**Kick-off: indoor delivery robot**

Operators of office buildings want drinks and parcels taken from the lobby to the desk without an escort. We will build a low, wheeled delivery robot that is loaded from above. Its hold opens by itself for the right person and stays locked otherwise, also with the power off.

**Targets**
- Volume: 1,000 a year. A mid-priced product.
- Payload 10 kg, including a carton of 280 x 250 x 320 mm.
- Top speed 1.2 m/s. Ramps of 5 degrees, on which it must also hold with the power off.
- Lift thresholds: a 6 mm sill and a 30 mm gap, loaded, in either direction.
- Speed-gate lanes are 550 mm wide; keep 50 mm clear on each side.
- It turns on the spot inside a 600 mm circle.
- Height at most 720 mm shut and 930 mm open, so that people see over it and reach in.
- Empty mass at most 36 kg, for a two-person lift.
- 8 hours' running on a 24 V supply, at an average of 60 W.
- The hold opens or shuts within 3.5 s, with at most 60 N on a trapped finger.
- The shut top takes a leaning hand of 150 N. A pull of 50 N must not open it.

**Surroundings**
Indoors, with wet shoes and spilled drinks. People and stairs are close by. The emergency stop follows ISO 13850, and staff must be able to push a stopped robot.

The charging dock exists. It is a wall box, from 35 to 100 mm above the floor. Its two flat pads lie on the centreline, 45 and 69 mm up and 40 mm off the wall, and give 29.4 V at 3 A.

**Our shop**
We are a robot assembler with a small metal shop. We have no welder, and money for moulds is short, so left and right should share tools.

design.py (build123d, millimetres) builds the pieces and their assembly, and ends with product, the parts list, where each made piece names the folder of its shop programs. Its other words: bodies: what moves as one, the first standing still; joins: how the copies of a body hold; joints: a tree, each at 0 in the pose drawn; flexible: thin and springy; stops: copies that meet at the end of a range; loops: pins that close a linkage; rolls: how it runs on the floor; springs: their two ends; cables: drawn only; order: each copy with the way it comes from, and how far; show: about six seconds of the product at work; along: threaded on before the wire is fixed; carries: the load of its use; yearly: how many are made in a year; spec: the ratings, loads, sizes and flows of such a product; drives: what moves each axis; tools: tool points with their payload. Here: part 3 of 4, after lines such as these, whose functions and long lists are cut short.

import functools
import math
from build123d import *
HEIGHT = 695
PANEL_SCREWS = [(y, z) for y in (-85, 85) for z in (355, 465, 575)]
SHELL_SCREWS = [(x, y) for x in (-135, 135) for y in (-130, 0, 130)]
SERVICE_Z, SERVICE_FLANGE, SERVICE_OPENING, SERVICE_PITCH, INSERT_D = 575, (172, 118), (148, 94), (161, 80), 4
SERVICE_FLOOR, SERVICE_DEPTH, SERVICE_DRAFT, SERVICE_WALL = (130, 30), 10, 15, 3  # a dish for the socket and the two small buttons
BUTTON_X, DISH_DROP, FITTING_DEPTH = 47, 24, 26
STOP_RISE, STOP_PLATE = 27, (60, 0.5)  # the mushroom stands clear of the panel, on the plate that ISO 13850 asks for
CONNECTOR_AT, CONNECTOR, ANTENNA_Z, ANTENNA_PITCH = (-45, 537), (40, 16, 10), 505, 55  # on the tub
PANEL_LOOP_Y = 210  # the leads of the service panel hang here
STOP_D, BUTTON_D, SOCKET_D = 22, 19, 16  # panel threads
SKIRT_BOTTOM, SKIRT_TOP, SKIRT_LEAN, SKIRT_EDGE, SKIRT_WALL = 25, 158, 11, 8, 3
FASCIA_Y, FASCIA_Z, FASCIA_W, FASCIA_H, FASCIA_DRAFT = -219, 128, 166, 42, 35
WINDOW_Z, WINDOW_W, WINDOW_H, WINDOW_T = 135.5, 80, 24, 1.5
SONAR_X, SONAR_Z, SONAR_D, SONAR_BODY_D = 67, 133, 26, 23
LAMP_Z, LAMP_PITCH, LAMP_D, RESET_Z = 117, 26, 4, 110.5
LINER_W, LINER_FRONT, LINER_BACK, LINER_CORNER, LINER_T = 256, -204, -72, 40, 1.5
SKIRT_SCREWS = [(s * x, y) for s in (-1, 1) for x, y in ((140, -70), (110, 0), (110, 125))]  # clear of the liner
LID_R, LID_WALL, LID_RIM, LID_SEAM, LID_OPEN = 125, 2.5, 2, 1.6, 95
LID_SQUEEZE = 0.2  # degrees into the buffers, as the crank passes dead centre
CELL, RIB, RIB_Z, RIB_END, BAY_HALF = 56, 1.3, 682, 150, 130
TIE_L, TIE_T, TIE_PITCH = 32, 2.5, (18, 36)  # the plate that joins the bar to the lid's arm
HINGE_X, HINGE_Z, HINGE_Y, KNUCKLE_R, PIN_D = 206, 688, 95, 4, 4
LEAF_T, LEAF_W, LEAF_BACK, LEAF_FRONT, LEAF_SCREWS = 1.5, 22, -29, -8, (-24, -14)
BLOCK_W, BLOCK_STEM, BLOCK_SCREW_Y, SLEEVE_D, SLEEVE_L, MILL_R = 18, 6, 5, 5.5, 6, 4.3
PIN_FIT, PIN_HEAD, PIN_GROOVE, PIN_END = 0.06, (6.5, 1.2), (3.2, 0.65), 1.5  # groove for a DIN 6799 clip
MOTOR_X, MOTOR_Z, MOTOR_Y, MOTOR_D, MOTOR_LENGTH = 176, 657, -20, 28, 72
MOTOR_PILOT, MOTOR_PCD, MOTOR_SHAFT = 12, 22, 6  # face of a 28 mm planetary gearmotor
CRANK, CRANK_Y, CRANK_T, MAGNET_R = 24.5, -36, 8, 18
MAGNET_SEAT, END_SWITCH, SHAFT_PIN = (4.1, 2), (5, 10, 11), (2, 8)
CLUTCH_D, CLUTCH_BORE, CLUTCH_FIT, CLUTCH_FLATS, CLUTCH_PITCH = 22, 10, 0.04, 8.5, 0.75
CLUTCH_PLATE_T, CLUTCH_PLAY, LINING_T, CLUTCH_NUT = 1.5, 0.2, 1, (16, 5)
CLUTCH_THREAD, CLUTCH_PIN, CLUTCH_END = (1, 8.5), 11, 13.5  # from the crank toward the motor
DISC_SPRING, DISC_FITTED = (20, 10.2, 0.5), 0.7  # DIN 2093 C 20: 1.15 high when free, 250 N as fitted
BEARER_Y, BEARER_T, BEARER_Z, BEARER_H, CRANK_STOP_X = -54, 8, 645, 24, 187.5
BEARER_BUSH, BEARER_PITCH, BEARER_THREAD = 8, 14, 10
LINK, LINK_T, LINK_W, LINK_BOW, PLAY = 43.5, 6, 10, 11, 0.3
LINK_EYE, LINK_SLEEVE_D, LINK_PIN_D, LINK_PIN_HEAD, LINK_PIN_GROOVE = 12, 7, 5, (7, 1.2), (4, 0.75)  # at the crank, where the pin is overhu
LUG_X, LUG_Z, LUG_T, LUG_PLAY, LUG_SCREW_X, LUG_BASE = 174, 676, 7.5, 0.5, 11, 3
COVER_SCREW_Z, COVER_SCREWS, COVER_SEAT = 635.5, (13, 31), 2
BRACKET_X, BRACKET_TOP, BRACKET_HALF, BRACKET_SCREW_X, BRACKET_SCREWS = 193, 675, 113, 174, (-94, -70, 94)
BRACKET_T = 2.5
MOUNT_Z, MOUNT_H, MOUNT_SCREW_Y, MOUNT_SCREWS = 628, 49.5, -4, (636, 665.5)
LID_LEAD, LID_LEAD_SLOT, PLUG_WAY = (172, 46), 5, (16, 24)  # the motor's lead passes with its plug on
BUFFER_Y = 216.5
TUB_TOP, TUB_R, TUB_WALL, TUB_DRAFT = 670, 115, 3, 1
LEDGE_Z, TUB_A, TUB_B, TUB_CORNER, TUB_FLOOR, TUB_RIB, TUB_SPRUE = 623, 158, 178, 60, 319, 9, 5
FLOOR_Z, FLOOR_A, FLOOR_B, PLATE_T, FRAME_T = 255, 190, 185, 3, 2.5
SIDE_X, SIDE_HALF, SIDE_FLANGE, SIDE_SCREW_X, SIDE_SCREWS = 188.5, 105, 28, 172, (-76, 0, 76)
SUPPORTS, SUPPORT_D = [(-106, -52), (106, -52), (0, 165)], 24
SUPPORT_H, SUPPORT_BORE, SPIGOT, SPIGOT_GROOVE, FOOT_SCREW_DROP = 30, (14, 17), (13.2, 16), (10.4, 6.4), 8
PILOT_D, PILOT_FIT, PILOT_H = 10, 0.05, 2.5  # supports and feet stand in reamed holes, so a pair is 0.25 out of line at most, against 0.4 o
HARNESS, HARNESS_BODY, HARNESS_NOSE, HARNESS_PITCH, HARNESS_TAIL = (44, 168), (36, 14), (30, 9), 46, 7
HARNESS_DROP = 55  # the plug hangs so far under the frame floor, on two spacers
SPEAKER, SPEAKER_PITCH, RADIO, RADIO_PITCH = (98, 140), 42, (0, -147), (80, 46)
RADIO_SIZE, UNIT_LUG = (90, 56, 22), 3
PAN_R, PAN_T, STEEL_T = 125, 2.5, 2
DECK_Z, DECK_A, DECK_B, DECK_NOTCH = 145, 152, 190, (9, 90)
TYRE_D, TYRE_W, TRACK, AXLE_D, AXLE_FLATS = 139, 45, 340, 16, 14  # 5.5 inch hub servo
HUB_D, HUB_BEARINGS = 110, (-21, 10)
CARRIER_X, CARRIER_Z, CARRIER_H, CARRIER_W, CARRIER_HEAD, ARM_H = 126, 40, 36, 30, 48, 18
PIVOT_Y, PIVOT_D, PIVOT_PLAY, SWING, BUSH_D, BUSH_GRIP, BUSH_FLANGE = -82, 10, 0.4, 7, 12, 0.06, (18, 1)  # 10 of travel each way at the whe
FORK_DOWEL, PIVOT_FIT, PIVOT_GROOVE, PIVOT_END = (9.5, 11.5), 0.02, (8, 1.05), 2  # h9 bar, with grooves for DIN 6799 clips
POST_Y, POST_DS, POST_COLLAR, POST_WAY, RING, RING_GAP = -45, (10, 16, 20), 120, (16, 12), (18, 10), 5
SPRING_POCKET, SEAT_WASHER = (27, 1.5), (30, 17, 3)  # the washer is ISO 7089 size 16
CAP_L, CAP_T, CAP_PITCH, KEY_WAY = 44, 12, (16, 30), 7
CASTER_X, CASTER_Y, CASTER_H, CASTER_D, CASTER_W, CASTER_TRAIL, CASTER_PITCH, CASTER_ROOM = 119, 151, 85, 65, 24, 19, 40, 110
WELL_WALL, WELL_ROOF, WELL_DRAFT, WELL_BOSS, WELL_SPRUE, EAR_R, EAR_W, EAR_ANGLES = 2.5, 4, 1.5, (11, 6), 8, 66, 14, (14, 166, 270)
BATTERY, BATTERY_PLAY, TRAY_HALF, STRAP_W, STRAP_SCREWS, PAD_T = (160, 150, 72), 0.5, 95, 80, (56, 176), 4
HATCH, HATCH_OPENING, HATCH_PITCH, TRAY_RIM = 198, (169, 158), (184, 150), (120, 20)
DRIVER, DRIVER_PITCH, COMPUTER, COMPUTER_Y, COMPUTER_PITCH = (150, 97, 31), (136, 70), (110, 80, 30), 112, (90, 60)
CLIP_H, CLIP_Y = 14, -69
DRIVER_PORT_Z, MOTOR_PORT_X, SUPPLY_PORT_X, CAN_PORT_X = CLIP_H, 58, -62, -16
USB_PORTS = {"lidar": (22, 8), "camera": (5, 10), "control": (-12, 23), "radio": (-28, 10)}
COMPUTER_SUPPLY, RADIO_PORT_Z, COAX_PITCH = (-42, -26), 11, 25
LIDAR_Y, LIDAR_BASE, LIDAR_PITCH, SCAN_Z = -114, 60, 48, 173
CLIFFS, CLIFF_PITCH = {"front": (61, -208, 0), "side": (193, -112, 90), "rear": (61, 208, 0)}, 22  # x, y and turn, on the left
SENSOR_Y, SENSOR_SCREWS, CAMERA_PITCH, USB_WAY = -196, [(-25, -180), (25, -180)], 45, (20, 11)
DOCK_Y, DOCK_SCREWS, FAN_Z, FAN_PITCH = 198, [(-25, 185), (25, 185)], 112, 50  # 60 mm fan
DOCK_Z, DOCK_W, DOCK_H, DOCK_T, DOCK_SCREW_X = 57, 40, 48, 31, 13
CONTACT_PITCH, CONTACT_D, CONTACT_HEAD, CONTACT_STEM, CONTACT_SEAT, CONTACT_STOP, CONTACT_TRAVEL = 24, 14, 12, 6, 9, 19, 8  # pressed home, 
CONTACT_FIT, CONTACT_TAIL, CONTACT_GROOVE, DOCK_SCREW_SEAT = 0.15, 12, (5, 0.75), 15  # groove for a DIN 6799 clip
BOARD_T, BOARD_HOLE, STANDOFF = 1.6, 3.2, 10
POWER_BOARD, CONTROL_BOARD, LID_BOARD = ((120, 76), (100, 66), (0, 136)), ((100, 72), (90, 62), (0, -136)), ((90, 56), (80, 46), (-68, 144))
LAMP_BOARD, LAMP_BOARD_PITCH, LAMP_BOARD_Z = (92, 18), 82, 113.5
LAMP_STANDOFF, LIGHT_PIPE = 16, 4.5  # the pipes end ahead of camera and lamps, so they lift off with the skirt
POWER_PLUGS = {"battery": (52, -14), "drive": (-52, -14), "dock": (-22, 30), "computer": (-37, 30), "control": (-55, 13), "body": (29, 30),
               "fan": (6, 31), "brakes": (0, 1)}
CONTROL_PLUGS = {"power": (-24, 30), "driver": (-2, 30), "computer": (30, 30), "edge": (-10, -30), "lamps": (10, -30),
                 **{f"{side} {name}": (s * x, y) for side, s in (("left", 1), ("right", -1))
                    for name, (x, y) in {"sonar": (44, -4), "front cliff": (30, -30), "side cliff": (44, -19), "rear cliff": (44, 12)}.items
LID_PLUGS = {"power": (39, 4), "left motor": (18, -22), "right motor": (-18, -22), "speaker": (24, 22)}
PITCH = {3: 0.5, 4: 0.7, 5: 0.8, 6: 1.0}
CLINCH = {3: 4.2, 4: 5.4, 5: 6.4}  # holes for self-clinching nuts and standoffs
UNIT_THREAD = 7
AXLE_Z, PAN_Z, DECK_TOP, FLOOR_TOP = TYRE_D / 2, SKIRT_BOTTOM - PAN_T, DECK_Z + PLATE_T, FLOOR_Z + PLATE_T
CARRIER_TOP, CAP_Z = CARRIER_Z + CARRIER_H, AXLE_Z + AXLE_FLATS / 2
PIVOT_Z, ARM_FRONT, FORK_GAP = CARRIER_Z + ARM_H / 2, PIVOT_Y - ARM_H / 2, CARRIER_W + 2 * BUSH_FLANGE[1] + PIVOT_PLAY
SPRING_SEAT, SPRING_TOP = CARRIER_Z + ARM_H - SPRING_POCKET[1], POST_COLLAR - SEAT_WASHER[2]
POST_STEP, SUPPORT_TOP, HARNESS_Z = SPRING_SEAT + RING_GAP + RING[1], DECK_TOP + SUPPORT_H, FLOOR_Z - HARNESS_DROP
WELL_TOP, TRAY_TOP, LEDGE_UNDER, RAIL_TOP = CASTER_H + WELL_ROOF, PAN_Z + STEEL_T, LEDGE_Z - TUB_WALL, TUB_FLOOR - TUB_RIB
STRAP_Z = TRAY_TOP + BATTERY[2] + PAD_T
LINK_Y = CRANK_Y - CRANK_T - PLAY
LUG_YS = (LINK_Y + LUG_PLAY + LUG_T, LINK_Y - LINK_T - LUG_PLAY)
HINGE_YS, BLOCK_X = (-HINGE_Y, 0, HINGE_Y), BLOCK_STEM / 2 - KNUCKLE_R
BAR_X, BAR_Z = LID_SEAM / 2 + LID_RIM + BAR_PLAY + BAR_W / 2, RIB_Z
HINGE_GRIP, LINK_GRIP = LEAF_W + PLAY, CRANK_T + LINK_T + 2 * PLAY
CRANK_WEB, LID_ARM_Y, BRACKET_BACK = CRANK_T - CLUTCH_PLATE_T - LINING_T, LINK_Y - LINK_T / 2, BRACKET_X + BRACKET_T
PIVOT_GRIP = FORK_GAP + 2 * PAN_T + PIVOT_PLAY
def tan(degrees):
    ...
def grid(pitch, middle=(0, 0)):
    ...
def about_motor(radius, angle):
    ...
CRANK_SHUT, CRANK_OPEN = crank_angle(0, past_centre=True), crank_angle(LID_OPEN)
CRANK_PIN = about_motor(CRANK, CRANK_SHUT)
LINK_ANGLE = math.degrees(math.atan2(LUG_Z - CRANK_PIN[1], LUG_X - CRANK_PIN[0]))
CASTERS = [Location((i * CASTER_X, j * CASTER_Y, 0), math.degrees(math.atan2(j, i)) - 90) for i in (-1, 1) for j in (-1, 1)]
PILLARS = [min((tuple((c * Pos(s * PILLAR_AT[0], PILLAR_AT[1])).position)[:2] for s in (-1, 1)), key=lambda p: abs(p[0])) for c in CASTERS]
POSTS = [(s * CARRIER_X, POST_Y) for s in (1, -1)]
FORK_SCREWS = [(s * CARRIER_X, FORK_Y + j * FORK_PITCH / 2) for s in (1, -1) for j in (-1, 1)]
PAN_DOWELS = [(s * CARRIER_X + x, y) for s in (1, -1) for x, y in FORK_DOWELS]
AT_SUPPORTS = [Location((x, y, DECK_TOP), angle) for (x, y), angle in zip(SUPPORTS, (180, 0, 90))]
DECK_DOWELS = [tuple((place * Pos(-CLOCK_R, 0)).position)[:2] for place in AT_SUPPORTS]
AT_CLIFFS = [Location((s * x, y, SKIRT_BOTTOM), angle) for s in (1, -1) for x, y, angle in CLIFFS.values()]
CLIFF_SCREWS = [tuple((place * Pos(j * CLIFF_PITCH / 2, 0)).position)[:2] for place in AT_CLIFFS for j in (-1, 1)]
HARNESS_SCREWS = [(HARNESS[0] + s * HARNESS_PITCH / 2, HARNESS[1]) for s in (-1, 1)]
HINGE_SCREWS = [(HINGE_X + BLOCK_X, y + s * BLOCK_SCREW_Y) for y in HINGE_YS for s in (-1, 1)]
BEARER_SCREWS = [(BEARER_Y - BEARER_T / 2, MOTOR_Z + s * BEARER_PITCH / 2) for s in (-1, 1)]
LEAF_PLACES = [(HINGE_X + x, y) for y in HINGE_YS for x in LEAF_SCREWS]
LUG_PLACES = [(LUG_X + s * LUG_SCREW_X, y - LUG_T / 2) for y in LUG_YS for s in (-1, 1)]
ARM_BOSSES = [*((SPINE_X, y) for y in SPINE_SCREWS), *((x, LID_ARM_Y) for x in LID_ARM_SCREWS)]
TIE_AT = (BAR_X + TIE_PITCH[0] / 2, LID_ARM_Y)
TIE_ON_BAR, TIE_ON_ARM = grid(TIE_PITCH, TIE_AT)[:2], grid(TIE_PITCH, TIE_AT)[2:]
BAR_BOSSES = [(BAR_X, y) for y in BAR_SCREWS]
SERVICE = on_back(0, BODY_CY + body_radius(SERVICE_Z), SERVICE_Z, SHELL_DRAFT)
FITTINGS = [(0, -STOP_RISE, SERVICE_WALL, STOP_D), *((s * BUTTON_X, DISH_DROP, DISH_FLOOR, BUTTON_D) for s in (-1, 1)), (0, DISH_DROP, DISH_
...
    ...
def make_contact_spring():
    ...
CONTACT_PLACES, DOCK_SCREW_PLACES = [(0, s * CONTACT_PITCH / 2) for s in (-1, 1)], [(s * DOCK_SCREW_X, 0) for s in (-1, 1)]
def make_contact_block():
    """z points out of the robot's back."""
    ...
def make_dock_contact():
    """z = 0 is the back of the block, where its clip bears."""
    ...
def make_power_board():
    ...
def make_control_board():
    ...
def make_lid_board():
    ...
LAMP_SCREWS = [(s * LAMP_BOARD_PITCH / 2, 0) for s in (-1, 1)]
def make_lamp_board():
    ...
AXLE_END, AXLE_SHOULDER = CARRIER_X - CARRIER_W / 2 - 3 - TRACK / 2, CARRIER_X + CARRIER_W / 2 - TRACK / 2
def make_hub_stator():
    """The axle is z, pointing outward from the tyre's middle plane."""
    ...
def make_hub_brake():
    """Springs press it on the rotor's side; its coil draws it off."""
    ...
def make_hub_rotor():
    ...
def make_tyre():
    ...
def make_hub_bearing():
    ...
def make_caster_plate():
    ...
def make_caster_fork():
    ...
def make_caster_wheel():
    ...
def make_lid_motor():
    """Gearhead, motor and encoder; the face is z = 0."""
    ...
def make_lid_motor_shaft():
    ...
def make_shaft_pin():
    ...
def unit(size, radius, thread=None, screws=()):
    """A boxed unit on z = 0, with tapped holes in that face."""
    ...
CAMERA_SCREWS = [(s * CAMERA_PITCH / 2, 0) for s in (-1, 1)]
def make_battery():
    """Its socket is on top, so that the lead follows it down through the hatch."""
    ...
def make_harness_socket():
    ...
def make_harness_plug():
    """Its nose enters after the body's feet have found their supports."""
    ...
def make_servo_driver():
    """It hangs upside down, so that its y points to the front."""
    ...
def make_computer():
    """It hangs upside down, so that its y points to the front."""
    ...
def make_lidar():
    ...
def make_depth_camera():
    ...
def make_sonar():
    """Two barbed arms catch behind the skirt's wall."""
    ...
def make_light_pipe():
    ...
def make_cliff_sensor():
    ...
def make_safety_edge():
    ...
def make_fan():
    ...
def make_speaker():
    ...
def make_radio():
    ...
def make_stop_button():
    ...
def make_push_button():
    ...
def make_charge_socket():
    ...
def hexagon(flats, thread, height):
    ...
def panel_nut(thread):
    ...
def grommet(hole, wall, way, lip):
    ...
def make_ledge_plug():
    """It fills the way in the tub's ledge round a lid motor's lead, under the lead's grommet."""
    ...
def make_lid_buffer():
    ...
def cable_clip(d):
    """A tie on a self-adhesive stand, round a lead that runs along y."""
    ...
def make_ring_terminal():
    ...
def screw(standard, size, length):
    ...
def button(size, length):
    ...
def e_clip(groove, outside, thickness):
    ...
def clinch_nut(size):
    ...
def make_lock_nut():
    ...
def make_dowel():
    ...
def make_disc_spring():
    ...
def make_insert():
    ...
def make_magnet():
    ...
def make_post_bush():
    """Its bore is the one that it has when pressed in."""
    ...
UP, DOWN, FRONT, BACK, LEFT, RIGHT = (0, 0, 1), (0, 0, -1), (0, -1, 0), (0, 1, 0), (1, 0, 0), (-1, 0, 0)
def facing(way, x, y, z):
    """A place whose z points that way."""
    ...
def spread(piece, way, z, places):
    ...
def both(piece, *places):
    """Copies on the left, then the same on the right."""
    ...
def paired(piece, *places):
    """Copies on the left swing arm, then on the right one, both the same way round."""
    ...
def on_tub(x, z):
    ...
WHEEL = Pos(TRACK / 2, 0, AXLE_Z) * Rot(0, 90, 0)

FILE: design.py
AT_MOTOR = facing(FRONT, MOTOR_X, MOTOR_Y, MOTOR_Z)
AT_CRANK = facing(FRONT, MOTOR_X, CRANK_Y, MOTOR_Z) * Rot(0, 0, CRANK_SHUT) * Rot(180, 0, 0)
AT_BLOCKS = [facing(FRONT, HINGE_X, y + BLOCK_W / 2, HINGE_Z) for y in HINGE_YS]
HINGE_PIN_WAYS = (-1, -1, 1)
AT_HINGE_PINS = [facing((0, s, 0), HINGE_X, y - s * LEAF_W / 2, HINGE_Z) for y, s in zip(HINGE_YS, HINGE_PIN_WAYS)]
AT_LINK = facing(FRONT, CRANK_PIN[0], LINK_Y, CRANK_PIN[1]) * Rot(0, 0, LINK_ANGLE)
AT_LINK_PIN, AT_LUG_PIN = facing(FRONT, CRANK_PIN[0], CRANK_Y, CRANK_PIN[1]), facing(BACK, LUG_X, LUG_YS[1] - LUG_T, LUG_Z)
AT_SWITCHES = [facing(FRONT, MOTOR_X, MOTOR_Y - STEEL_T, MOTOR_Z) * Rot(0, 0, angle) * Pos(MAGNET_R, 0) for angle in (CRANK_SHUT, CRANK_OPEN)]
AT_DOCK = facing(BACK, 0, DOCK_Y, DOCK_Z)
AT_CONTACTS = [facing(BACK, 0, DOCK_Y, z) for z in CONTACT_LEVELS]
AT_TERMINALS = [facing(FRONT, 0, DOCK_Y - CONTACT_TAIL, z) * Rot(0, 0, turn) for z, turn in zip(CONTACT_LEVELS, (180, 0))]
AT_FITTINGS = [SERVICE.location * Pos(x, y, seat) for x, y, seat, _ in FITTINGS]
BEHIND_PANEL = Pos(0, 0, -SERVICE_WALL - 3)
AT_ANTENNAS = [Rot(0, 0, 180) * on_tub(i * ANTENNA_PITCH, ANTENNA_Z) for i in (1, 0, -1)]
AT_LAMPS = [facing(FRONT, i * LAMP_PITCH, FASCIA_Y, LAMP_Z) for i in (-1, 0, 1)]
AT_CLIPS = [facing(DOWN, s * MOTOR_PORT_X, CLIP_Y, DECK_Z) for s in (1, -1)]
CASTER_PLACES = grid((2 * CASTER_X, 2 * CASTER_Y))
CASTER_SCREWS = [p for c in CASTER_PLACES for p in grid((CASTER_PITCH, CASTER_PITCH), c)]
LID_SCREWS = [(RIB_Z, ARM_BOSSES), (BAR_Z, BAR_BOSSES), (BAR_Z - TIE_T, TIE_ON_BAR)]

ARM_SCREWS = [(RIB_Z - LEAF_T, LEAF_PLACES), (RIB_Z - LUG_BASE, LUG_PLACES), (RIB_Z - TIE_T, TIE_ON_ARM)]
BASE_BOARD_SCREWS, LID_BOARD_SCREWS = grid(*POWER_BOARD[1:]) + grid(*CONTROL_BOARD[1:]), grid(*LID_BOARD[1:])
BASE_BOARD_Z, LID_BOARD_Z, LAMP_BOARD_Y = SKIRT_BOTTOM + STANDOFF, FLOOR_Z + STANDOFF, SENSOR_Y + STEEL_T - LAMP_STANDOFF

if __name__ == "__main__":
    caster_plate, caster_fork, caster_wheel, caster_bracket = make_caster_plate(), make_caster_fork(), make_caster_wheel(), make_caster_bracket()
    pin_clip, pin_sleeve, light_pipe, sonar = e_clip(PIN_GROOVE[0], 7, 0.6), sleeve(SLEEVE_D + BUSH_GRIP, PIN_D, SLEEVE_L), make_light_pipe(), make_sonar()
    standoff, lamp_standoff, tapping_screw = sleeve(CLINCH[3], 3, STANDOFF), sleeve(CLINCH[3], 3, LAMP_STANDOFF), screw("TAPPING", 2.9, 9.5)
    contact, contact_spring, contact_clip, terminal = make_dock_contact(), make_contact_spring(), e_clip(CONTACT_GROOVE[0], 11, 0.7), make_ring_terminal()
    push_button, button_nut, antenna = make_push_button(), panel_nut(BUTTON_D), unit((15, 80, 0.5), 2)
    hinge_pin, cliff_sensor, support, insert = make_hinge_pin(), make_cliff_sensor(), make_body_support(), make_insert()
    dowel, flanged_screw = make_dowel(), screw("ISO7380-2", 6, 12)
    assembly = Compound(children=[
        Pos(0, 0, PAN_Z) * make_chassis_pan(),  # Chassis pan-1
        Pos(0, 0, PAN_Z - 3) * make_safety_edge(),  # Safety edge-1
        *spread(clinch_nut(4), UP, SKIRT_BOTTOM, grid(HATCH_PITCH)),  # Hatch nut
        *spread(clinch_nut(3), DOWN, PAN_Z, CLIFF_SCREWS),  # Cliff nut
        *[place * caster_bracket for place in CASTERS],  # Caster bracket
        *spread(button(5, 16), DOWN, PAN_Z, EAR_PLACES),  # Caster bracket screw
        *spread(make_lock_nut(), UP, SKIRT_BOTTOM + WELL_ROOF, EAR_PLACES),  # Lock nut
        *spread(caster_plate, UP, 0, CASTER_PLACES),  # Caster plate
        *spread(caster_fork, UP, 0, CASTER_PLACES),  # Caster fork
        *[facing(LEFT, x, y + CASTER_TRAIL, CASTER_D / 2) * caster_wheel for x, y in CASTER_PLACES],  # Caster wheel
        *spread(button(5, 12), DOWN, CASTER_H - 2.5, CASTER_SCREWS),  # Caster screw
        *spread(make_pillar(), UP, WELL_TOP, PILLARS),  # Pillar
        *spread(button(5, 12), DOWN, CASTER_H, PILLARS),  # Pillar screw
        *both(make_hub_stator(), WHEEL),  # Hub stator
        *both(make_hub_brake(), WHEEL),  # Hub brake
        *both(make_hub_rotor(), WHEEL),  # Hub rotor
        *both(make_hub_bearing(), *(WHEEL * Pos(0, 0, z) for z in HUB_BEARINGS)),  # Hub bearing
        *both(make_tyre(), WHEEL),  # Tyre
        *paired(make_wheel_carrier(), Pos(0, 0, CARRIER_Z)),  # Wheel carrier
        *paired(make_axle_cap(), Pos(0, 0, CAP_Z)),  # Axle cap
        *paired(screw("ISO4762", 6, 25), *(Pos(x, y, CAP_Z + CAP_T) for x, y in grid(CAP_PITCH))),  # Cap screw
        *paired(make_post_bush(), *(facing(way, way[0] * CARRIER_W / 2, PIVOT_Y, PIVOT_Z) for way in (LEFT, RIGHT))),  # Post bush
        *paired(make_pivot_pin(), facing(LEFT, 0, PIVOT_Y, PIVOT_Z)),  # Pivot pin
        *paired(make_pivot_bracket()),  # Pivot bracket
        *paired(e_clip(PIVOT_GROOVE[0], 16, 1), *(facing(way, way[0] * PIVOT_GRIP / 2, PIVOT_Y, PIVOT_Z) for way in (LEFT, RIGHT))),  # Pivot clip
        *spread(dowel, UP, PAN_Z, PAN_DOWELS),  # Pivot dowel
        *spread(clinch_nut(5), UP, SKIRT_BOTTOM + PAN_T, FORK_SCREWS),  # Pivot bracket nut
        *spread(button(5, 8), DOWN, PAN_Z, FORK_SCREWS),  # Pivot bracket screw
        *spread(make_guide_post(), UP, SKIRT_BOTTOM, POSTS),  # Guide post
        *paired(sleeve(RING[0], POST_DS[0] - 0.3, RING[1]), *(Pos(0, POST_Y, z) for z in (POST_STEP - RING[1], SKIRT_BOTTOM))),  # Stop ring
        *spread(sleeve(*SEAT_WASHER), UP, SPRING_TOP, POSTS),  # Spring seat
        *spread(make_wheel_spring(), UP, SPRING_SEAT, POSTS),  # Wheel spring
        *spread(button(5, 10), DOWN, PAN_Z, POSTS),  # Post screw
        Pos(0, 0, PAN_Z - STEEL_T) * make_battery_hatch(),  # Battery hatch-1
        *spread(button(4, 8), DOWN, PAN_Z - STEEL_T, grid(HATCH_PITCH)),  # Hatch screw
        make_battery_tray(),  # Battery tray-1
        Pos(0, 0, TRAY_TOP) * make_battery(),  # Battery-1
        Pos(0, 0, STRAP_Z - PAD_T) * unit((STRAP_W - 4, BATTERY[1] - 20, PAD_T), 3),  # Battery pad-1
        make_battery_strap(),  # Battery strap-1
        *spread(clinch_nut(4), UP, TRAY_TOP + STEEL_T, grid(STRAP_SCREWS)),  # Strap nut
        *spread(button(4, 10), DOWN, PAN_Z - STEEL_T, grid(STRAP_SCREWS)),  # Strap screw
        *spread(hexagon(5.5, 3, STANDOFF), UP, SKIRT_BOTTOM, BASE_BOARD_SCREWS),  # Spacer
        *spread(button(3, 6), DOWN, PAN_Z, BASE_BOARD_SCREWS),  # Spacer screw
        Pos(*POWER_BOARD[2], BASE_BOARD_Z) * make_power_board(),  # Power board-1
        Pos(*CONTROL_BOARD[2], BASE_BOARD_Z) * make_control_board(),  # Control board-1
        *spread(button(3, 6), UP, BASE_BOARD_Z + BOARD_T, BASE_BOARD_SCREWS),  # Board screw
        *[place * cliff_sensor for place in AT_CLIFFS],  # Cliff sensor
        *spread(button(3, 6), UP, SKIRT_BOTTOM + 2, CLIFF_SCREWS),  # Cliff screw
        make_dock_bracket(),  # Dock bracket-1
        *spread(clinch_nut(4), UP, SKIRT_BOTTOM + STEEL_T, DOCK_SCREWS),  # Dock nut
        *[facing(FRONT, x, DOCK_Y - STEEL_T, DOCK_Z) * clinch_nut(4) for x, _ in DOCK_SCREW_PLACES],  # Block nut
        *[facing(BACK, x, DOCK_Y, z) * clinch_nut(4) for x, z in FAN_SCREWS],  # Fan nut
        *spread(button(4, 8), DOWN, PAN_Z, DOCK_SCREWS),  # Dock screw
        AT_DOCK * make_contact_block(),  # Contact block-1
        *[AT_DOCK * Pos(x, y, DOCK_SCREW_SEAT) * screw("ISO4762", 4, 20) for x, y in DOCK_SCREW_PLACES],  # Block screw
        *[place * contact for place in AT_CONTACTS],  # Dock contact
        *[place * Pos(0, 0, CONTACT_SEAT) * contact_spring for place in AT_CONTACTS],  # Contact spring
        *[place * Pos(0, 0, -0.7) * contact_clip for place in AT_CONTACTS],  # Contact clip
        *[place * terminal for place in AT_TERMINALS],  # Ring terminal
        *[place * Pos(0, 0, 0.8) * button(3, 6) for place in AT_TERMINALS],  # Terminal screw
        facing(FRONT, 0, DOCK_Y - STEEL_T, FAN_Z) * make_fan(),  # Fan-1
        *[facing(FRONT, x, DOCK_Y - STEEL_T - 15, z) * button(4, 20) for x, z in FAN_SCREWS],  # Fan screw
        Pos(0, 0, DECK_Z) * make_deck(),  # Deck-1
        *spread(button(5, 10), UP, DECK_TOP, POSTS + PILLARS),  # Deck screw
        *spread(clinch_nut(4), DOWN, DECK_Z, SKIRT_SCREWS),  # Deck nut
        Pos(*HARNESS, DECK_TOP) * make_harness_socket(),  # Harness socket-1
        facing(DOWN, *HARNESS, HARNESS_Z) * make_harness_plug(),  # Harness plug-1
        *spread(clinch_nut(3), DOWN, DECK_Z, HARNESS_SCREWS),  # Harness nut
        *spread(hexagon(5.5, 3, HARNESS_DROP), UP, HARNESS_Z, HARNESS_SCREWS),  # Harness spacer
        *spread(button(3, 8), UP, DECK_TOP + UNIT_LUG, HARNESS_SCREWS),  # Harness screw
        *spread(button(3, 8), DOWN, HARNESS_Z - UNIT_LUG, HARNESS_SCREWS),  # Harness screw
        *spread(button(3, 8), UP, FLOOR_TOP, HARNESS_SCREWS),  # Harness screw
        *[place * cable_clip(7) for place in AT_CLIPS],  # Motor lead clip
        facing(DOWN, 0, 0, DECK_Z) * make_servo_driver(),  # Servo driver-1
        facing(DOWN, 0, COMPUTER_Y, DECK_Z) * make_computer(),  # Computer-1
        *spread(button(4, 8), UP, DECK_TOP, DRIVER_SCREWS + COMPUTER_SCREWS + SENSOR_SCREWS),  # Unit screw
        Pos(0, LIDAR_Y, DECK_TOP) * make_lidar(),  # Lidar-1
        *spread(button(3, 8), DOWN, DECK_Z, LIDAR_SCREWS),  # Lidar screw
        make_sensor_bracket(),  # Sensor bracket-1
        *spread(clinch_nut(4), DOWN, DECK_Z - STEEL_T, SENSOR_SCREWS),  # Sensor nut
        facing(FRONT, 0, SENSOR_Y, WINDOW_Z) * make_depth_camera(),  # Depth camera-1
        *[facing(BACK, x, SENSOR_Y + STEEL_T, WINDOW_Z) * button(3, 6) for x, _ in CAMERA_SCREWS],  # Camera screw
        *[facing(FRONT, x, SENSOR_Y + STEEL_T, LAMP_BOARD_Z) * lamp_standoff for x, _ in LAMP_SCREWS],  # Lamp standoff
        facing(FRONT, 0, LAMP_BOARD_Y, LAMP_BOARD_Z) * make_lamp_board(),  # Lamp board-1
        *[facing(FRONT, x, LAMP_BOARD_Y - BOARD_T, LAMP_BOARD_Z) * button(3, 6) for x, _ in LAMP_SCREWS],  # Lamp board screw
        make_skirt(),  # Skirt-1
        *spread(button(4, 8), UP, DECK_TOP + 2.5, SKIRT_SCREWS),  # Skirt screw
        Pos(0, 0, SKIRT_TOP - LINER_T) * make_slit_liner(),  # Slit liner-1
        facing(FRONT, 0, FASCIA_Y + WINDOW_T, WINDOW_Z) * make_window(),  # Window-1
        *[facing(FRONT, s * SONAR_X, FASCIA_Y, SONAR_Z) * sonar for s in (1, -1)],  # Sonar
        AT_LAMPS[0] * light_pipe,  # Blue light pipe-1
        AT_LAMPS[1] * light_pipe,  # Green light pipe-1
        AT_LAMPS[2] * light_pipe,  # Amber light pipe-1
        *[place * support for place in AT_SUPPORTS],  # Body support
        *spread(dowel, UP, DECK_TOP - PILOT_H, DECK_DOWELS),  # Support dowel
        *spread(make_body_foot(), UP, SUPPORT_TOP, SUPPORTS),  # Body foot
        *[place * facing(LEFT, SPIGOT_GROOVE[0] / 2 + 8, 0, SUPPORT_H - FOOT_SCREW_DROP) * screw("ISO4026", 6, 8) for place in AT_SUPPORTS],  # Foot screw
        *spread(flanged_screw, UP, FLOOR_TOP, SUPPORTS),  # Support screw
        *spread(flanged_screw, DOWN, DECK_Z, SUPPORTS),  # Support screw
        Pos(0, 0, FLOOR_Z) * make_frame_floor(),  # Frame floor-1
        *spread(clinch_nut(4), UP, FLOOR_TOP, SHELL_SCREWS),  # Floor nut
        *both(make_side_frame()),  # Side frame
        *both(make_tub_rail()),  # Tub rail
        *spread(clinch_nut(4), UP, FLOOR_TOP + FRAME_T, SIDE_PLACES + RAIL_PLACES),  # Frame nut
        *spread(button(4, 8), DOWN, FLOOR_Z, SIDE_PLACES + RAIL_PLACES),  # Frame screw
        *both(clinch_nut(4), *(facing(DOWN, BRACKET_SCREW_X, y, LEDGE_UNDER - FRAME_T) for y in BRACKET_SCREWS)),  # Hold nut
        *both(cable_clip(4), facing(RIGHT, SIDE_X - FRAME_T, LID_LEAD[1], (FLOOR_TOP + LEDGE_UNDER) / 2)),  # Lid lead clip
        *spread(standoff, UP, FLOOR_Z, LID_BOARD_SCREWS),  # Standoff
        Pos(*LID_BOARD[2], LID_BOARD_Z) * make_lid_board(),  # Lid board-1
        *spread(button(3, 6), UP, LID_BOARD_Z + BOARD_T, LID_BOARD_SCREWS),  # Board screw
        Pos(*SPEAKER, FLOOR_TOP) * make_speaker(),  # Speaker-1
        Pos(*RADIO, FLOOR_TOP) * make_radio(),  # Radio-1
        *spread(clinch_nut(3), DOWN, FLOOR_Z, SPEAKER_SCREWS + RADIO_SCREWS),  # Floor unit nut
        *spread(button(3, 8), UP, FLOOR_TOP + UNIT_LUG, SPEAKER_SCREWS + RADIO_SCREWS),  # Floor unit screw
        make_body_shell(),  # Body shell-1
        *spread(button(4, 10), DOWN, FLOOR_Z - 3, SHELL_SCREWS),  # Shell screw
        *both(make_side_panel()),  # Side panel
        *both(tapping_screw, *(facing(RIGHT, SIDE_X - FRAME_T, y, z) for y, z in PANEL_SCREWS)),  # Panel screw
        *[place * antenna for place in AT_ANTENNAS],  # Antenna
        on_tub(*CONNECTOR_AT) * unit(CONNECTOR, 2),  # Panel connector-1
        *[SERVICE.location * Pos(x, y) * insert for x, y in grid(SERVICE_PITCH)],  # Service insert
        SERVICE.location * make_service_panel(),  # Service panel-1
        *[SERVICE.location * Pos(x, y, SERVICE_WALL) * screw("ISO10642", 3, 8) for x, y in grid(SERVICE_PITCH)],  # Service screw
        AT_FITTINGS[0] * sleeve(STOP_PLATE[0], STOP_D + 0.2, STOP_PLATE[1]),  # Stop plate-1
        AT_FITTINGS[0] * Pos(0, 0, STOP_PLATE[1]) * make_stop_button(),  # Stop button-1
        AT_FITTINGS[0] * BEHIND_PANEL * panel_nut(STOP_D),  # Stop button nut-1
        AT_FITTINGS[1] * push_button,  # Release button-1
        AT_FITTINGS[2] * push_button,  # Power button-1
        *[place * BEHIND_PANEL * button_nut for place in AT_FITTINGS[1:3]],  # Button nut
        AT_FITTINGS[3] * make_charge_socket(),  # Charge socket-1
        AT_FITTINGS[3] * BEHIND_PANEL * panel_nut(SOCKET_D),  # Socket nut-1
        make_tub(),  # Tub-1
        *both(make_lid_buffer(), *(Pos(BAR_X, s * BUFFER_Y, TUB_TOP) for s in (-1, 1))),  # Lid buffer
        *both(make_lid_bracket()),  # Lid bracket
        *both(clinch_nut(3), *(facing(LEFT, BRACKET_BACK, y, COVER_SCREW_Z) for y in COVER_SCREWS)),  # Cover nut
        *both(button(4, 12), *(Pos(BRACKET_SCREW_X, y, LEDGE_Z + BRACKET_T) for y in BRACKET_SCREWS)),  # Hold screw
        *both(grommet(10, BRACKET_T, 6, 1), Pos(*LID_LEAD, LEDGE_Z)),  # Lead grommet
        *both(make_ledge_plug(), Pos(*LID_LEAD, LEDGE_UNDER)),  # Ledge plug
        *both(make_hinge_block(), *AT_BLOCKS),  # Hinge block
        *both(pin_sleeve, *(place * Pos(0, 0, z) for place in AT_BLOCKS for z in (0, BLOCK_W - SLEEVE_L))),  # Hinge sleeve
        *both(button(3, 8), *(facing(DOWN, x, y, BRACKET_TOP - BRACKET_T) for x, y in HINGE_SCREWS)),  # Hinge screw
        *both(make_motor_mount()),  # Motor mount
        *both(clinch_nut(3), *(facing(RIGHT, BRACKET_X - STEEL_T, MOUNT_SCREW_Y, z) for z in MOUNT_SCREWS)),  # Mount nut
        *both(button(3, 6), *(facing(LEFT, BRACKET_BACK, MOUNT_SCREW_Y, z) for z in MOUNT_SCREWS)),  # Mount screw
        *both(make_lid_motor(), AT_MOTOR),  # Lid motor
        *both(make_lid_motor_shaft(), AT_MOTOR * Rot(0, 0, CRANK_SHUT)),  # Lid motor shaft
        *both(button(3, 6), *(facing(FRONT, x, MOTOR_Y - STEEL_T, z) for x, z in MOTOR_SCREWS)),  # Motor screw
        *both(unit(END_SWITCH, 1), *AT_SWITCHES),  # End switch
        *both(make_drive_cover()),  # Drive cover
        *both(button(3, 6), *(facing(RIGHT, BRACKET_X - COVER_SEAT, y, COVER_SCREW_Z) for y in COVER_SCREWS)),  # Cover screw
        *both(make_crank(), AT_CRANK),  # Crank
        *both(make_clutch_hub(), AT_CRANK),  # Clutch hub
        *both(sleeve(CLUTCH_D, CLUTCH_BORE + CLUTCH_PLAY, LINING_T), AT_CRANK * Pos(0, 0, -CRANK_WEB - LINING_T), AT_CRANK),  # Clutch lining
        *both(make_clutch_plate(), AT_CRANK * Pos(0, 0, LINING_T)),  # Clutch plate
        *both(make_disc_spring(), AT_CRANK * Pos(0, 0, LINING_T + CLUTCH_PLATE_T)),  # Clutch spring
        *both(hexagon(CLUTCH_NUT[0], CLUTCH_BORE, CLUTCH_NUT[1]), AT_CRANK * Pos(0, 0, LINING_T + CLUTCH_PLATE_T + DISC_FITTED)),  # Clutch nut
        *both(make_shaft_pin(), AT_CRANK * facing(BACK, 0, 0, CLUTCH_PIN)),  # Shaft pin
        *both(make_magnet(), AT_CRANK * Pos(MAGNET_R, 0, -MAGNET_SEAT[1])),  # Magnet
        *both(make_crank_block(), Pos(MOTOR_X, 0, BEARER_Z)),  # Crank block
        *both(sleeve(BEARER_BUSH + BUSH_GRIP, MOTOR_SHAFT + PIN_FIT, BEARER_T), facing(FRONT, MOTOR_X, BEARER_Y, MOTOR_Z)),  # Crank bush
        *both(button(4, 10), *(facing(LEFT, BRACKET_BACK, y, z) for y, z in BEARER_SCREWS)),  # Crank block screw
        *both(make_link(), AT_LINK),  # Link
        *both(sleeve(LINK_SLEEVE_D + BUSH_GRIP, LINK_PIN_D, SLEEVE_L), AT_LINK),  # Link sleeve
        *both(pin_sleeve, AT_LINK * Pos(LINK, 0)),  # Lug sleeve
        *both(make_link_pin(), AT_LINK_PIN),  # Link pin
        *both(hinge_pin, AT_LUG_PIN),  # Lug pin
        *both(e_clip(LINK_PIN_GROOVE[0], 9, 0.7), AT_LINK_PIN * Pos(0, 0, LINK_GRIP)),  # Link clip
        *both(pin_clip, AT_LUG_PIN * Pos(0, 0, HINGE_GRIP)),  # Lug clip
        *both(make_lid()),  # Lid
        Pos(0, 0, HEIGHT) * make_label(),  # Label-1
        *both(make_lid_bar(), Pos(BAR_X, 0, BAR_Z)),  # Lid bar
        *both(make_lid_arm(), Pos(0, 0, RIB_Z)),  # Lid arm
        *both(make_bar_tie(), Pos(*TIE_AT, RIB_Z - TIE_T)),  # Bar tie
        *both(make_hinge_leaf(), *(Pos(HINGE_X, y, HINGE_Z) for y in HINGE_YS)),  # Hinge leaf
        *both(make_lid_lug(), *(facing(FRONT, LUG_X, y, LUG_Z) for y in LUG_YS)),  # Lid lug
        *both(tapping_screw, *(facing(DOWN, x, y, z) for z, places in LID_SCREWS for x, y in places)),  # Lid screw
        *both(button(3, 8), *(facing(DOWN, x, y, z) for z, places in ARM_SCREWS for x, y in places)),  # Arm screw
        *both(hinge_pin, *AT_HINGE_PINS),  # Hinge pin
        *both(pin_clip, *(place * Pos(0, 0, HINGE_GRIP) * Rot(0, 0, -90 * s) for place, s in zip(AT_HINGE_PINS, HINGE_PIN_WAYS))),  # Hinge clip
    ])


# ---------------------------------------------------------------- Product


def copies(name, first, last=None):
    return [f"{name}-{k}" for k in range(first, (last or first) + 1)]


def share(name, each, k):
    """The copies that belong to side or corner k, counted from 1."""
    return copies(name, each * (k - 1) + 1, each * k)


def turn(k, point):
    """A point or direction on the left, as it lies on side k."""
    return [point[0] * (3 - 2 * k), point[1] * (3 - 2 * k), point[2]]


def put(names, way=None, travel=300, **more):
    return {"put": [names] if isinstance(names, str) else names, **({"from": list(way), "travel": travel} if way else {}), **more}


def made(name, material, finish, **more):
    return {name: {"folder": name.lower().replace(" ", "_"), "material": material, "finish": finish, **more}}


def bought(name, what, finish, material, grams, **more):
    return {name: {"bought": what, "finish": finish, "material": material, "grams": grams, **more}}


def tapped_holes(size, places, depth=UNIT_THREAD):
    return [{"male": False, "d": size, "pitch": PITCH[size], "from": [x, y, 0], "to": [x, y, depth]} for x, y in places]

def panel_thread(size, male):
    return [{"male": male, "d": size, "pitch": 1, "from": [0, 0, 0], "to": [0, 0, -12 if male else 3]}]


def lead(diameter, *corners, finish="black rubber", start="frame"):
    """A cable along straight legs, with bends of a little over three diameters. Its first point is on the body start."""
    points = [Vector(c) for c in corners]
    ways = [(b - a).normalized() for a, b in zip(points, points[1:])]
    through = [(points[0], ways[0])]
    for corner, before, after in zip(points[1:], ways, ways[1:]):
        reach = 3.1 * diameter * tan(before.get_angle(after) / 2)
        through += [(corner - before * reach, before), (corner + after * reach, after)]
    through.append((points[-1], ways[-1]))
    return {"d": diameter, "finish": finish, "through": [["frame" if k else start, [round(v, 2) for v in p], [round(v, 3) for v in w]] for k, (p, w) in enumerate(through)]}


def plug(board, plugs, top):
    """Gives the two points by which a lead rises from a socket of that board to the height z."""
    return lambda name, z, aside=0: [(board[2][0] + plugs[name][0] + aside, board[2][1] + plugs[name][1], height) for height in (top, z)]


power = plug(POWER_BOARD, POWER_PLUGS, BASE_BOARD_Z + BOARD_T)
control = plug(CONTROL_BOARD, CONTROL_PLUGS, BASE_BOARD_Z + BOARD_T)
lids = plug(LID_BOARD, LID_PLUGS, LID_BOARD_Z + BOARD_T)


def usb(name, x):
    """The last leg of a lead, from x to its socket on the computer's side."""
    return [(reach, COMPUTER_Y - USB_PORTS[name][0], DECK_Z - USB_PORTS[name][1]) for reach in (x, COMPUTER[0] / 2)]


def harness(k, z):
    """Strand k, from -1 to 1, of those that leave the connector between base and body, as far as the height z."""
    tail = HARNESS_Z + HARNESS_TAIL if z > HARNESS_Z else DECK_TOP - HARNESS_TAIL
    return [(HARNESS[0] + k * 9, HARNESS[1], height) for height in (tail, z)]


def connector(k, z):
    """Strand k, from -2 to 2, of those that hang from the panel's connector, as far as the height z."""
    x, y, mouth = (on_tub(*CONNECTOR_AT) * Pos(7 * k, CONNECTOR[1] / 2, CONNECTOR[2] / 2)).position
    return [(x, y, mouth), (x, y, z)]


def panel_lead(k, strand, foot, aside=0, **look):
    """From the connector to fitting k, by a loop that lets the service panel be held out and unplugged."""
    (x, y, z), r = (AT_FITTINGS[k] * Pos(0, 0, 4 - FITTING_DEPTH)).position, FITTINGS[k][3] / 2 - 1.2
    end = [(x + aside, y, z), (x - r, y, z)] if aside else [(x, y, z - r)]
    return lead(3, *connector(strand, foot), (x + aside, PANEL_LOOP_Y, foot), *end, **look)


SIDE_NAMES = {1: "left", 2: "right"}
HUB_MOTOR = "hub servo motor 5.5 inch, 24 V 150 W, 3 N m, with spring-applied brake 2 N m 6 W, 4096-line encoder, IP54"
CASTER = "swivel caster 65 mm, polyurethane, ball race, 35 kg"
LID_MOTOR = "geared DC motor 28 mm, 24 V 6 W, 515:1, 2 N m, with Hall encoder and a long cross-drilled shaft"
WHITE, BLACK_STEEL, SERVICE_WAY = "#f3f1ec plastic", "black paint", tuple(SERVICE.z_dir)
DRIVER_FACE, UNIT_LEAD_Z, RADIO_LEAD_Z, CRANK_SWEEP = DRIVER[1] / 2, DECK_Z - DRIVER_PORT_Z, FLOOR_TOP + RADIO_PORT_Z, math.floor(10 * (CRANK_SHUT - CRANK_OPEN)) / 10
SWITCH_Y, SWITCH_SHUT, SWITCH_OPEN = MOTOR_Y - STEEL_T - 1.5, about_motor(MAGNET_R, CRANK_SHUT), about_motor(MAGNET_R, CRANK_OPEN)


def side_bodies(k, side):
    return {
        f"{side} carrier": [f"Wheel carrier-{k}", f"Axle cap-{k}", f"Hub stator-{k}", f"Hub brake-{k}", *share("Cap screw", 4, k), *share("Post bush", 2, k)],
        f"{side} wheel": [f"Hub rotor-{k}", f"Tyre-{k}", *share("Hub bearing", 2, k)],
        f"{side} lid": [f"Lid-{k}", f"Lid bar-{k}", f"Lid arm-{k}", f"Bar tie-{k}", *share("Lid lug", 2, k), *share("Hinge leaf", 3, k), *share("Lid screw", 11, k),
                        *share("Arm screw", 12, k), *share("Hinge pin", 3, k), *share("Hinge clip", 3, k), f"Lug pin-{k}", f"Lug clip-{k}", *(["Label-1"] if k == 1 else [])],
        f"{side} crank": [f"{name}-{k}" for name in ("Crank", "Magnet", "Link pin", "Link clip")],
        f"{side} clutch": [*(f"{name}-{k}" for name in ("Lid motor shaft", "Shaft pin", "Clutch hub", "Clutch plate", "Clutch spring", "Clutch nut")), *share("Clutch lining", 2, k)],
        f"{side} link": [f"Link-{k}", f"Link sleeve-{k}", f"Lug sleeve-{k}"],
    }


def side_joints(k, side):
    axis = turn(k, BACK)
    return [
        {"name": f"{side} suspension", "type": "hinge", "on": "frame", "moves": f"{side} carrier", "at": (POSTS[k - 1][0], PIVOT_Y, PIVOT_Z), "axis": LEFT, "range": [-SWING, SWING]},
        {"name": f"{side} wheel", "type": "hinge", "on": f"{side} carrier", "moves": f"{side} wheel", "at": turn(k, (TRACK / 2, 0, AXLE_Z)), "axis": LEFT},
        {"name": f"{side} lid", "type": "hinge", "on": "frame", "moves": f"{side} lid", "at": turn(k, (HINGE_X, 0, HINGE_Z)), "axis": axis, "range": [-LID_SQUEEZE, LID_OPEN]},
        {"name": f"{side} crank", "type": "hinge", "on": "frame", "moves": f"{side} crank", "at": turn(k, (MOTOR_X, CRANK_Y, MOTOR_Z)), "axis": axis,
         "range": [0, CRANK_SWEEP]},
        {"name": f"{side} clutch", "type": "hinge", "on": f"{side} crank", "moves": f"{side} clutch", "at": turn(k, (MOTOR_X, CRANK_Y, MOTOR_Z)), "axis": axis,
         "holds_by": [f"Clutch lining-{2 * k}", f"Crank-{k}"]},
        {"name": f"{side} link", "type": "hinge", "on": f"{side} crank", "moves": f"{side} link", "at": turn(k, (CRANK_PIN[0], LINK_Y, CRANK_PIN[1])), "axis": axis},
    ]


def caster_steps(k):
    return {"group": f"caster {k}", "steps": [
        put(f"Caster bracket-{k}"), put(f"Pillar-{k}", UP), put(f"Pillar screw-{k}", DOWN),
        put([f"Caster plate-{k}", f"Caster fork-{k}", f"Caster wheel-{k}"], DOWN), put(share("Caster screw", 4, k), DOWN)]}


def wheel_steps(k, side):
    """A clamp holds the spring short until its post is screwed to the pan."""
    bushes, rings = share("Post bush", 2, k), share("Stop ring", 2, k)
    return [
        {"group": f"{side} post", "steps": [put(f"Guide post-{k}"), put(f"Spring seat-{k}", DOWN, 120), put(rings[0], DOWN, 120), put(f"Wheel spring-{k}", DOWN, 120)]},
        {"group": f"{side} fork", "steps": [put(f"Pivot bracket-{k}"), put(share("Pivot bracket nut", 2, k) + share("Pivot dowel", 2, k), UP, 60)]},
        {"group": f"{side} arm", "steps": [
            put(f"Wheel carrier-{k}"), put(bushes[0], LEFT, 40), put(bushes[1], RIGHT, 40),
            put(f"@{side} fork", DOWN, 60), put(f"Pivot pin-{k}", LEFT, 60), put(share("Pivot clip", 2, k), FRONT, 40),
            put([f"Hub stator-{k}", f"Hub brake-{k}", f"Hub rotor-{k}", f"Tyre-{k}", *share("Hub bearing", 2, k)], UP), put(f"Axle cap-{k}", UP), put(share("Cap screw", 4, k), UP),
            put(f"@{side} post", UP), put(rings[1], DOWN)]},
    ]


def lid_drive_steps(k, side):
    out, inward, fore, aft = turn(k, LEFT), turn(k, RIGHT), turn(k, FRONT), turn(k, BACK)
    sleeves, linings = share("Hinge sleeve", 6, k), share("Clutch lining", 2, k)
    pin_way = turn(k, (math.cos(math.radians(CRANK_SHUT - 90)), 0, math.sin(math.radians(CRANK_SHUT - 90))))
    return [
        *({"group": f"{side} hinge {j}", "steps": [put(block), put(sleeves[2 * j - 2], aft, 30), put(sleeves[2 * j - 1], fore, 30)]}
          for j, block in enumerate(share("Hinge block", 3, k), 1)),
        {"group": f"{side} motor", "steps": [
            put(f"Motor mount-{k}"), put(share("Mount nut", 2, k), inward, 60), put([f"Lid motor-{k}", f"Lid motor shaft-{k}"], aft, 120),
            put(share("Motor screw", 4, k), fore, 40), put(share("End switch", 2, k), fore, 40)]},
        {"group": f"{side} bushed link", "steps": [put(f"Link-{k}"), put([f"Link sleeve-{k}", f"Lug sleeve-{k}"], fore, 30)]},
        # The clutch is set on the bench: its nut is run down until the crank slips at 1.5 N m, and locked with compound
        {"group": f"{side} linkage", "steps": [
            put(f"Clutch hub-{k}"), *(put(name, aft, 30) for name in (linings[0], f"Crank-{k}", linings[1], f"Clutch plate-{k}", f"Clutch spring-{k}", f"Clutch nut-{k}")),
            put(f"Magnet-{k}", aft, 30), put(f"Link pin-{k}", aft, 40), put(f"@{side} bushed link", fore, 30), put(f"Link clip-{k}", inward, 40)]},
        {"group": f"{side} bearer", "steps": [put(f"Crank block-{k}"), put(f"Crank bush-{k}", fore, 30)]},
        {"group": f"{side} lid drive", "steps": [
            put(f"Lid bracket-{k}"), put(share("Cover nut", 2, k), out, 40), put(f"Lead grommet-{k}", UP, 80),
            *(put(f"@{side} hinge {j}", UP, 40) for j in (1, 2, 3)), put(share("Hinge screw", 6, k), DOWN, 80),
            put(f"@{side} motor", inward, 80), put(share("Mount screw", 2, k), out, 40),
            put(f"@{side} linkage", fore, 140), put(f"Shaft pin-{k}", pin_way, 60), put(f"@{side} bearer", fore, 140), put(share("Crank block screw", 2, k), out, 40)]},
        {"group": f"{side} flap", "steps": [
            put(f"Lid-{k}"), *(put(f"{name}-{k}", DOWN, 40) for name in ("Lid bar", "Lid arm", "Bar tie")), put(share("Lid screw", 11, k), DOWN, 40),
            put(share("Hinge leaf", 3, k) + share("Lid lug", 2, k), DOWN, 40), put(share("Arm screw", 12, k), DOWN, 40),
            *([put("Label-1", UP, 20)] if k == 1 else [])]},
    ]


def cover_steps(k):
    """The cover goes on once the motor's lead is plugged in."""
    path = [turn(k, (-60, 0, 0)), (0, 0, 120)]
    return [put(f"Drive cover-{k}", path=path), put(share("Cover screw", 2, k), path=path)]


def hanging_steps(k, side):
    """Pins a lid to its hinges and its link."""
    path = lambda *ways: [turn(k, way) for way in ways]
    drop, under_lid = (0, 0, -9.5), [(-56, 0, 0), (0, 0, -2), (0, 400, 0)]
    return [
        put(f"@{side} flap", UP, 60),
        *(put(pin, path=path((0, -27 * s, 0), drop, (0, 4 * s, 0), *under_lid)) for pin, s in zip(share("Hinge pin", 3, k), HINGE_PIN_WAYS)),
        *(put(clip, path=path(drop, (0, 23 * s, 0), *under_lid)) for clip, s in zip(share("Hinge clip", 3, k), HINGE_PIN_WAYS)),
        put(f"Lug pin-{k}", path=path((0, -27, 0), (-30, 0, 0), (0, -200, 0))),
        put(f"Lug clip-{k}", path=path((-40, 0, 0), (0, 280, 0))),
    ]


def side_leads(k, side):
    mirrored = lambda *points: [(x * (3 - 2 * k), y, z) for x, y, z in points]
    turned_round = lambda *points: [turn(k, p) for p in points]
    encoder_y, under, axle, notch = MOTOR_Y + MOTOR_LENGTH - 12, RAIL_TOP - 17, TRACK / 2 + AXLE_END + 2, MOUNT_Z + 3

    def cliff(name, z, *way):
        x, y, _ = CLIFFS[name]
        return lead(3, *mirrored((x, y, SKIRT_BOTTOM + 12), (x, y, z), *((*p, z) for p in way)), *control(f"{side} {name} cliff", z)[::-1])

    return [
        lead(7, *mirrored((axle, -1.8, AXLE_Z), (86, -1.8, AXLE_Z), (86, -94, AXLE_Z + 6), (MOTOR_PORT_X, -94, UNIT_LEAD_Z),
                          (MOTOR_PORT_X, -DRIVER_FACE, UNIT_LEAD_Z)), start=f"{side} carrier"),
        lead(3, *mirrored((axle, 3.6, AXLE_Z), (93, 3.6, AXLE_Z), (93, 84, AXLE_Z), (30, 100, AXLE_Z)), *power("brakes", AXLE_Z, 2.5 * (3 - 2 * k))[::-1], start=f"{side} carrier"),
        # A sonar's lead hangs in a loop, so that the skirt is lifted clear before it is unplugged
        lead(3, *mirrored((SONAR_X, FASCIA_Y + 20, SONAR_Z), (SONAR_X, -184, SONAR_Z), (50, -180, 68), (50, -158, 68), (58, -160, 124)), *control(f"{side} sonar", 124)[::-1]),
        cliff("front", 60),
        cliff("side", 102),
        cliff("rear", 100, (61, 146), (102, 100), (102, -110)),
        lead(4, *turned_round((*LID_LEAD, MOTOR_Z - 17), (*LID_LEAD, under)), *mirrored((163, 150 if k == 2 else 121, under)), *lids(f"{side} motor", under)[::-1]),
        lead(1.2, *turned_round((MOTOR_X + 1, SWITCH_Y, SWITCH_SHUT[1] - 3), (MOTOR_X - 1, SWITCH_Y, notch), (MOTOR_X - 1, -12, notch), (183, 0, 643.3),
                                (183, encoder_y, 643.3))),
        lead(1.2, *turned_round((SWITCH_OPEN[0] + END_SWITCH[1] / 2, SWITCH_Y, SWITCH_OPEN[1]), (188.5, SWITCH_Y, SWITCH_OPEN[1]), (188.5, SWITCH_Y, 636), (MOTOR_X + 3, SWITCH_Y, notch),
                                (MOTOR_X + 3, -12, notch), (186, 0, 644), (186, encoder_y, 644))),
    ]


product = {
    "name": "Indoor delivery robot",
    "yearly": 1000,
    "pieces": {
        **made("Body shell", "ABS", WHITE),
        **made("Skirt", "ABS", WHITE),
        **made("Side panel", "ABS", "#232325 plastic"),
        **made("Lid", "PC-ABS", "#33363d plastic"),
        **made("Tub", "ABS", "#17181b plastic"),
        **made("Drive cover", "ABS", WHITE),
        **made("Service panel", "ABS", WHITE),
        **made("Label", "PC", "#ddd6c8 plastic"),
        **made("Slit liner", "acrylic", "black plastic"),
        **made("Window", "acrylic", "black plastic"),
        **made("Chassis pan", "structural steel S355", BLACK_STEEL),
        **made("Caster bracket", "aluminium A380", "aluminium"),
        **made("Pivot bracket", "steel DC01", "zinc steel"),
        **made("Battery hatch", "steel DC01", BLACK_STEEL),
        **made("Battery tray", "steel DC01", "zinc steel"),
        **made("Battery strap", "steel DC01", "zinc steel"),
        **made("Sensor bracket", "steel DC01", BLACK_STEEL),
        **made("Dock bracket", "steel DC01", "zinc steel"),
        **made("Lid bracket", "steel DC01", BLACK_STEEL),
        **made("Motor mount", "steel DC01", "white paint"),
        **made("Hinge leaf", "stainless steel 304", "stainless steel"),
        **made("Deck", "aluminium 5052-H32", "aluminium"),
        **made("Frame floor", "aluminium 5052-H32", "aluminium"),
        **made("Side frame", "aluminium 5052-H32", "aluminium"),
        **made("Tub rail", "aluminium 5052-H32", "aluminium"),
        **made("Link", "aluminium 5052-H32", "white paint"),
        **made("Lid arm", "aluminium 5052-H32", "black paint"),
        **made("Bar tie", "structural steel S355", BLACK_STEEL),
        **made("Clutch plate", "stainless steel 304", "stainless steel"),
        **made("Clutch hub", "stainless steel 303", "stainless steel"),
        **made("Lid bar", "aluminium 6063-T6", "black paint"),
        **made("Wheel carrier", "aluminium 6061-T6", "aluminium"),
        **made("Axle cap", "aluminium 6061-T6", "aluminium"),
        **made("Hinge block", "aluminium 6061-T6", "aluminium"),
        **made("Crank", "aluminium 6061-T6", "aluminium"),
        **made("Crank block", "aluminium 6061-T6", "aluminium"),
        **made("Lid lug", "aluminium 6061-T6", "white paint"),
        **made("Contact block", "acetal (POM)", "black plastic"),
        **made("Guide post", "free-cutting steel 11SMnPb30", "zinc steel"),
        **made("Pivot pin", "stainless steel 303", "stainless steel"),
        **made("Pillar", "aluminium 6061-T6", "aluminium"),
        **made("Body support", "free-cutting steel 11SMnPb30", "blackened steel"),
        **made("Body foot", "free-cutting steel 11SMnPb30", "blackened steel"),
        **made("Hinge pin", "stainless steel 303", "stainless steel"),
        **made("Lug pin", "stainless steel 303", "stainless steel", folder="hinge_pin"),
        **made("Link pin", "stainless steel 303", "stainless steel"),
        **made("Dock contact", "brass C360", "nickel"),
        **made("Wheel spring", "spring steel", "blackened steel"),
        **made("Contact spring", "stainless steel 304", "stainless steel"),
        **made("Power board", "FR4", "green plastic"),
        **made("Control board", "FR4", "green plastic"),
        **made("Lid board", "FR4", "green plastic"),
        **made("Lamp board", "FR4", "green plastic"),
        **bought("Hub stator", HUB_MOTOR, "steel", "steel", 1050),
        **bought("Hub brake", HUB_MOTOR, "steel", "steel", 170),
        **bought("Hub rotor", HUB_MOTOR, "aluminium", "aluminium", 950),
        **bought("Hub bearing", HUB_MOTOR, "steel", "steel", 39),
        **bought("Tyre", HUB_MOTOR, "black rubber", "rubber", 290),
        **bought("Caster plate", CASTER, "zinc steel", "steel", 105),
        **bought("Caster fork", CASTER, "zinc steel", "steel", 80),
        **bought("Caster wheel", CASTER, "dark grey plastic", "polyurethane", 90),
        **bought("Lid motor", LID_MOTOR, "steel", "steel", 210, threads=tapped_holes(3, [(x - MOTOR_X, z - MOTOR_Z) for x, z in MOTOR_SCREWS], -6)),
        **bought("Lid motor shaft", LID_MOTOR, "steel", "steel", 9),
        **bought("Battery", "lithium battery pack 25.2 V 20 Ah with protection board, balancer and thermistor", "#2a55a8 plastic", "plastic", 3500),
        **bought("Servo driver", "dual hub servo driver 24 V, 2 x 15 A peak, CAN", "black paint", "aluminium", 430, threads=tapped_holes(4, grid(DRIVER_PITCH))),
        **bought("Computer", "fanless embedded computer 24 V 15 W, wide-range input", "dark grey paint", "aluminium", 420, threads=tapped_holes(4, grid(COMPUTER_PITCH))),
        **bought("Lidar", "planar lidar 360 degrees, 25 m, USB 5 V 2 W", "black plastic", "plastic", 150, threads=tapped_holes(3, grid((LIDAR_PITCH, LIDAR_PITCH)))),
        **bought("Depth camera", "stereo depth camera, USB 5 V 2 W", "black paint", "aluminium", 45, threads=tapped_holes(3, CAMERA_SCREWS)),
        **bought("Radio", "Wi-Fi, cellular and 868 MHz radio unit, USB 5 V 4 W", "dark grey paint", "aluminium", 160),
        **bought("Speaker", "boxed speaker 8 ohm 2 W", "black plastic", "plastic", 45),
        **bought("Antenna", "self-adhesive film antenna with coaxial lead", "black plastic", "plastic", 3),
        **bought("Sonar", "ultrasonic sensor 5 V, snap-in", WHITE, "plastic", 14),
        **bought("Cliff sensor", "infrared cliff sensor 5 V", "black plastic", "plastic", 6),
        **bought("Safety edge", "self-adhesive rubber safety edge with pressure switch and 8k2 end resistor, up to 24 V", "#1b1b1d rubber", "rubber", 120),
        **bought("End switch", "Hall switch 3.3 V, potted, self-adhesive", "black plastic", "plastic", 1),
        **bought("Fan", "fan 60 x 15, 12 V 1.5 W", "black plastic", "plastic", 40),
        **bought("Stop button", "emergency stop button 22 mm, short body, latching, two NC contacts, 24 V 3 A", "#c0281e plastic", "plastic", 40, threads=panel_thread(STOP_D, True)),
        **bought("Stop plate", "emergency stop backing plate 60 mm, for a 22 mm button", "#f2c200 plastic", "PVC", 2),
        **bought("Power button", "latching push button 19 mm, 24 V 5 A", "stainless steel", "stainless steel", 22, threads=panel_thread(BUTTON_D, True)),
        **bought("Release button", "momentary push button 19 mm, 24 V 5 A", "stainless steel", "stainless steel", 22, threads=panel_thread(BUTTON_D, True)),
        **bought("Charge socket", "circular socket 16 mm, two poles, 30 V 7 A", "nickel", "zinc", 15, threads=panel_thread(SOCKET_D, True)),
        **bought("Stop button nut", "panel nut M22x1", "black plastic", "plastic", 1, threads=panel_thread(STOP_D, False)),
        **bought("Button nut", "panel nut M19x1", "nickel", "brass", 3, threads=panel_thread(BUTTON_D, False)),
        **bought("Socket nut", "panel nut M16x1", "nickel", "brass", 3, threads=panel_thread(SOCKET_D, False)),
        **bought("Blue light pipe", "flanged light pipe 4 mm", "#3c5cff plastic", "PC", 0.2),
        **bought("Green light pipe", "flanged light pipe 4 mm", "#8fe6b4 plastic", "PC", 0.2),
        **bought("Amber light pipe", "flanged light pipe 4 mm", "#ffcf8a plastic", "PC", 0.2),
        **bought("Post bush", "flanged polymer plain bearing 10 x 12 x 10", "#d8c98a plastic", "acetal (POM)", 0.7),
        **bought("Hinge sleeve", "polymer plain bearing 4 x 5.5 x 6", "dark grey plastic", "acetal (POM)", 0.1),
        **bought("Link sleeve", "polymer plain bearing 5 x 7 x 6", "dark grey plastic", "acetal (POM)", 0.15),
        **bought("Lug sleeve", "polymer plain bearing 4 x 5.5 x 6", "dark grey plastic", "acetal (POM)", 0.1),
        **bought("Crank bush", "polymer plain bearing 6 x 8 x 8", "dark grey plastic", "acetal (POM)", 0.25),
        **bought("Shaft pin", "spring pin ISO 8752 2 x 8", "blackened steel", "spring steel", 0.1),
        **bought("Clutch lining", "dry friction washer 10.2 x 22 x 1, resin-bonded, friction 0.35", "#4a4038 plastic", "phenolic laminate", 0.5),
        **bought("Clutch spring", "disc spring DIN 2093 C 20, 20 x 10.2 x 0.5, 1.15 high and pressed to 0.7", "blackened steel", "spring steel", 0.9),
        **bought("Support screw", "flanged button head screw ISO 7380-2, M6 x 12", "zinc steel", "steel", 4.5,
                 threads=[{"male": True, "d": 6, "pitch": PITCH[6], "from": [0, 0, 0], "to": [0, 0, -12]}]),
        **bought("Stop ring", "rubber buffer ring 10 x 18 x 10", "black rubber", "rubber NBR", 2.2),
        **bought("Lid buffer", "push-in rubber buffer 9 x 12.5", "black rubber", "rubber EPDM", 1),
        **bought("Battery pad", "self-adhesive foam pad 6 mm, squeezed to 4", "black foam", "foam", 2),
        **bought("Harness socket", "floating drawer connector, 24 ways, 30 V 7 A: socket", "black plastic", "PBT-GF30", 25),
        **bought("Harness plug", "floating drawer connector, 24 ways, 30 V 7 A: plug", "black plastic", "PBT-GF30", 20),
        **bought("Panel connector", "keyed connector, 10 ways, 30 V 5 A, in a self-adhesive holder", "black plastic", "PA6", 8),
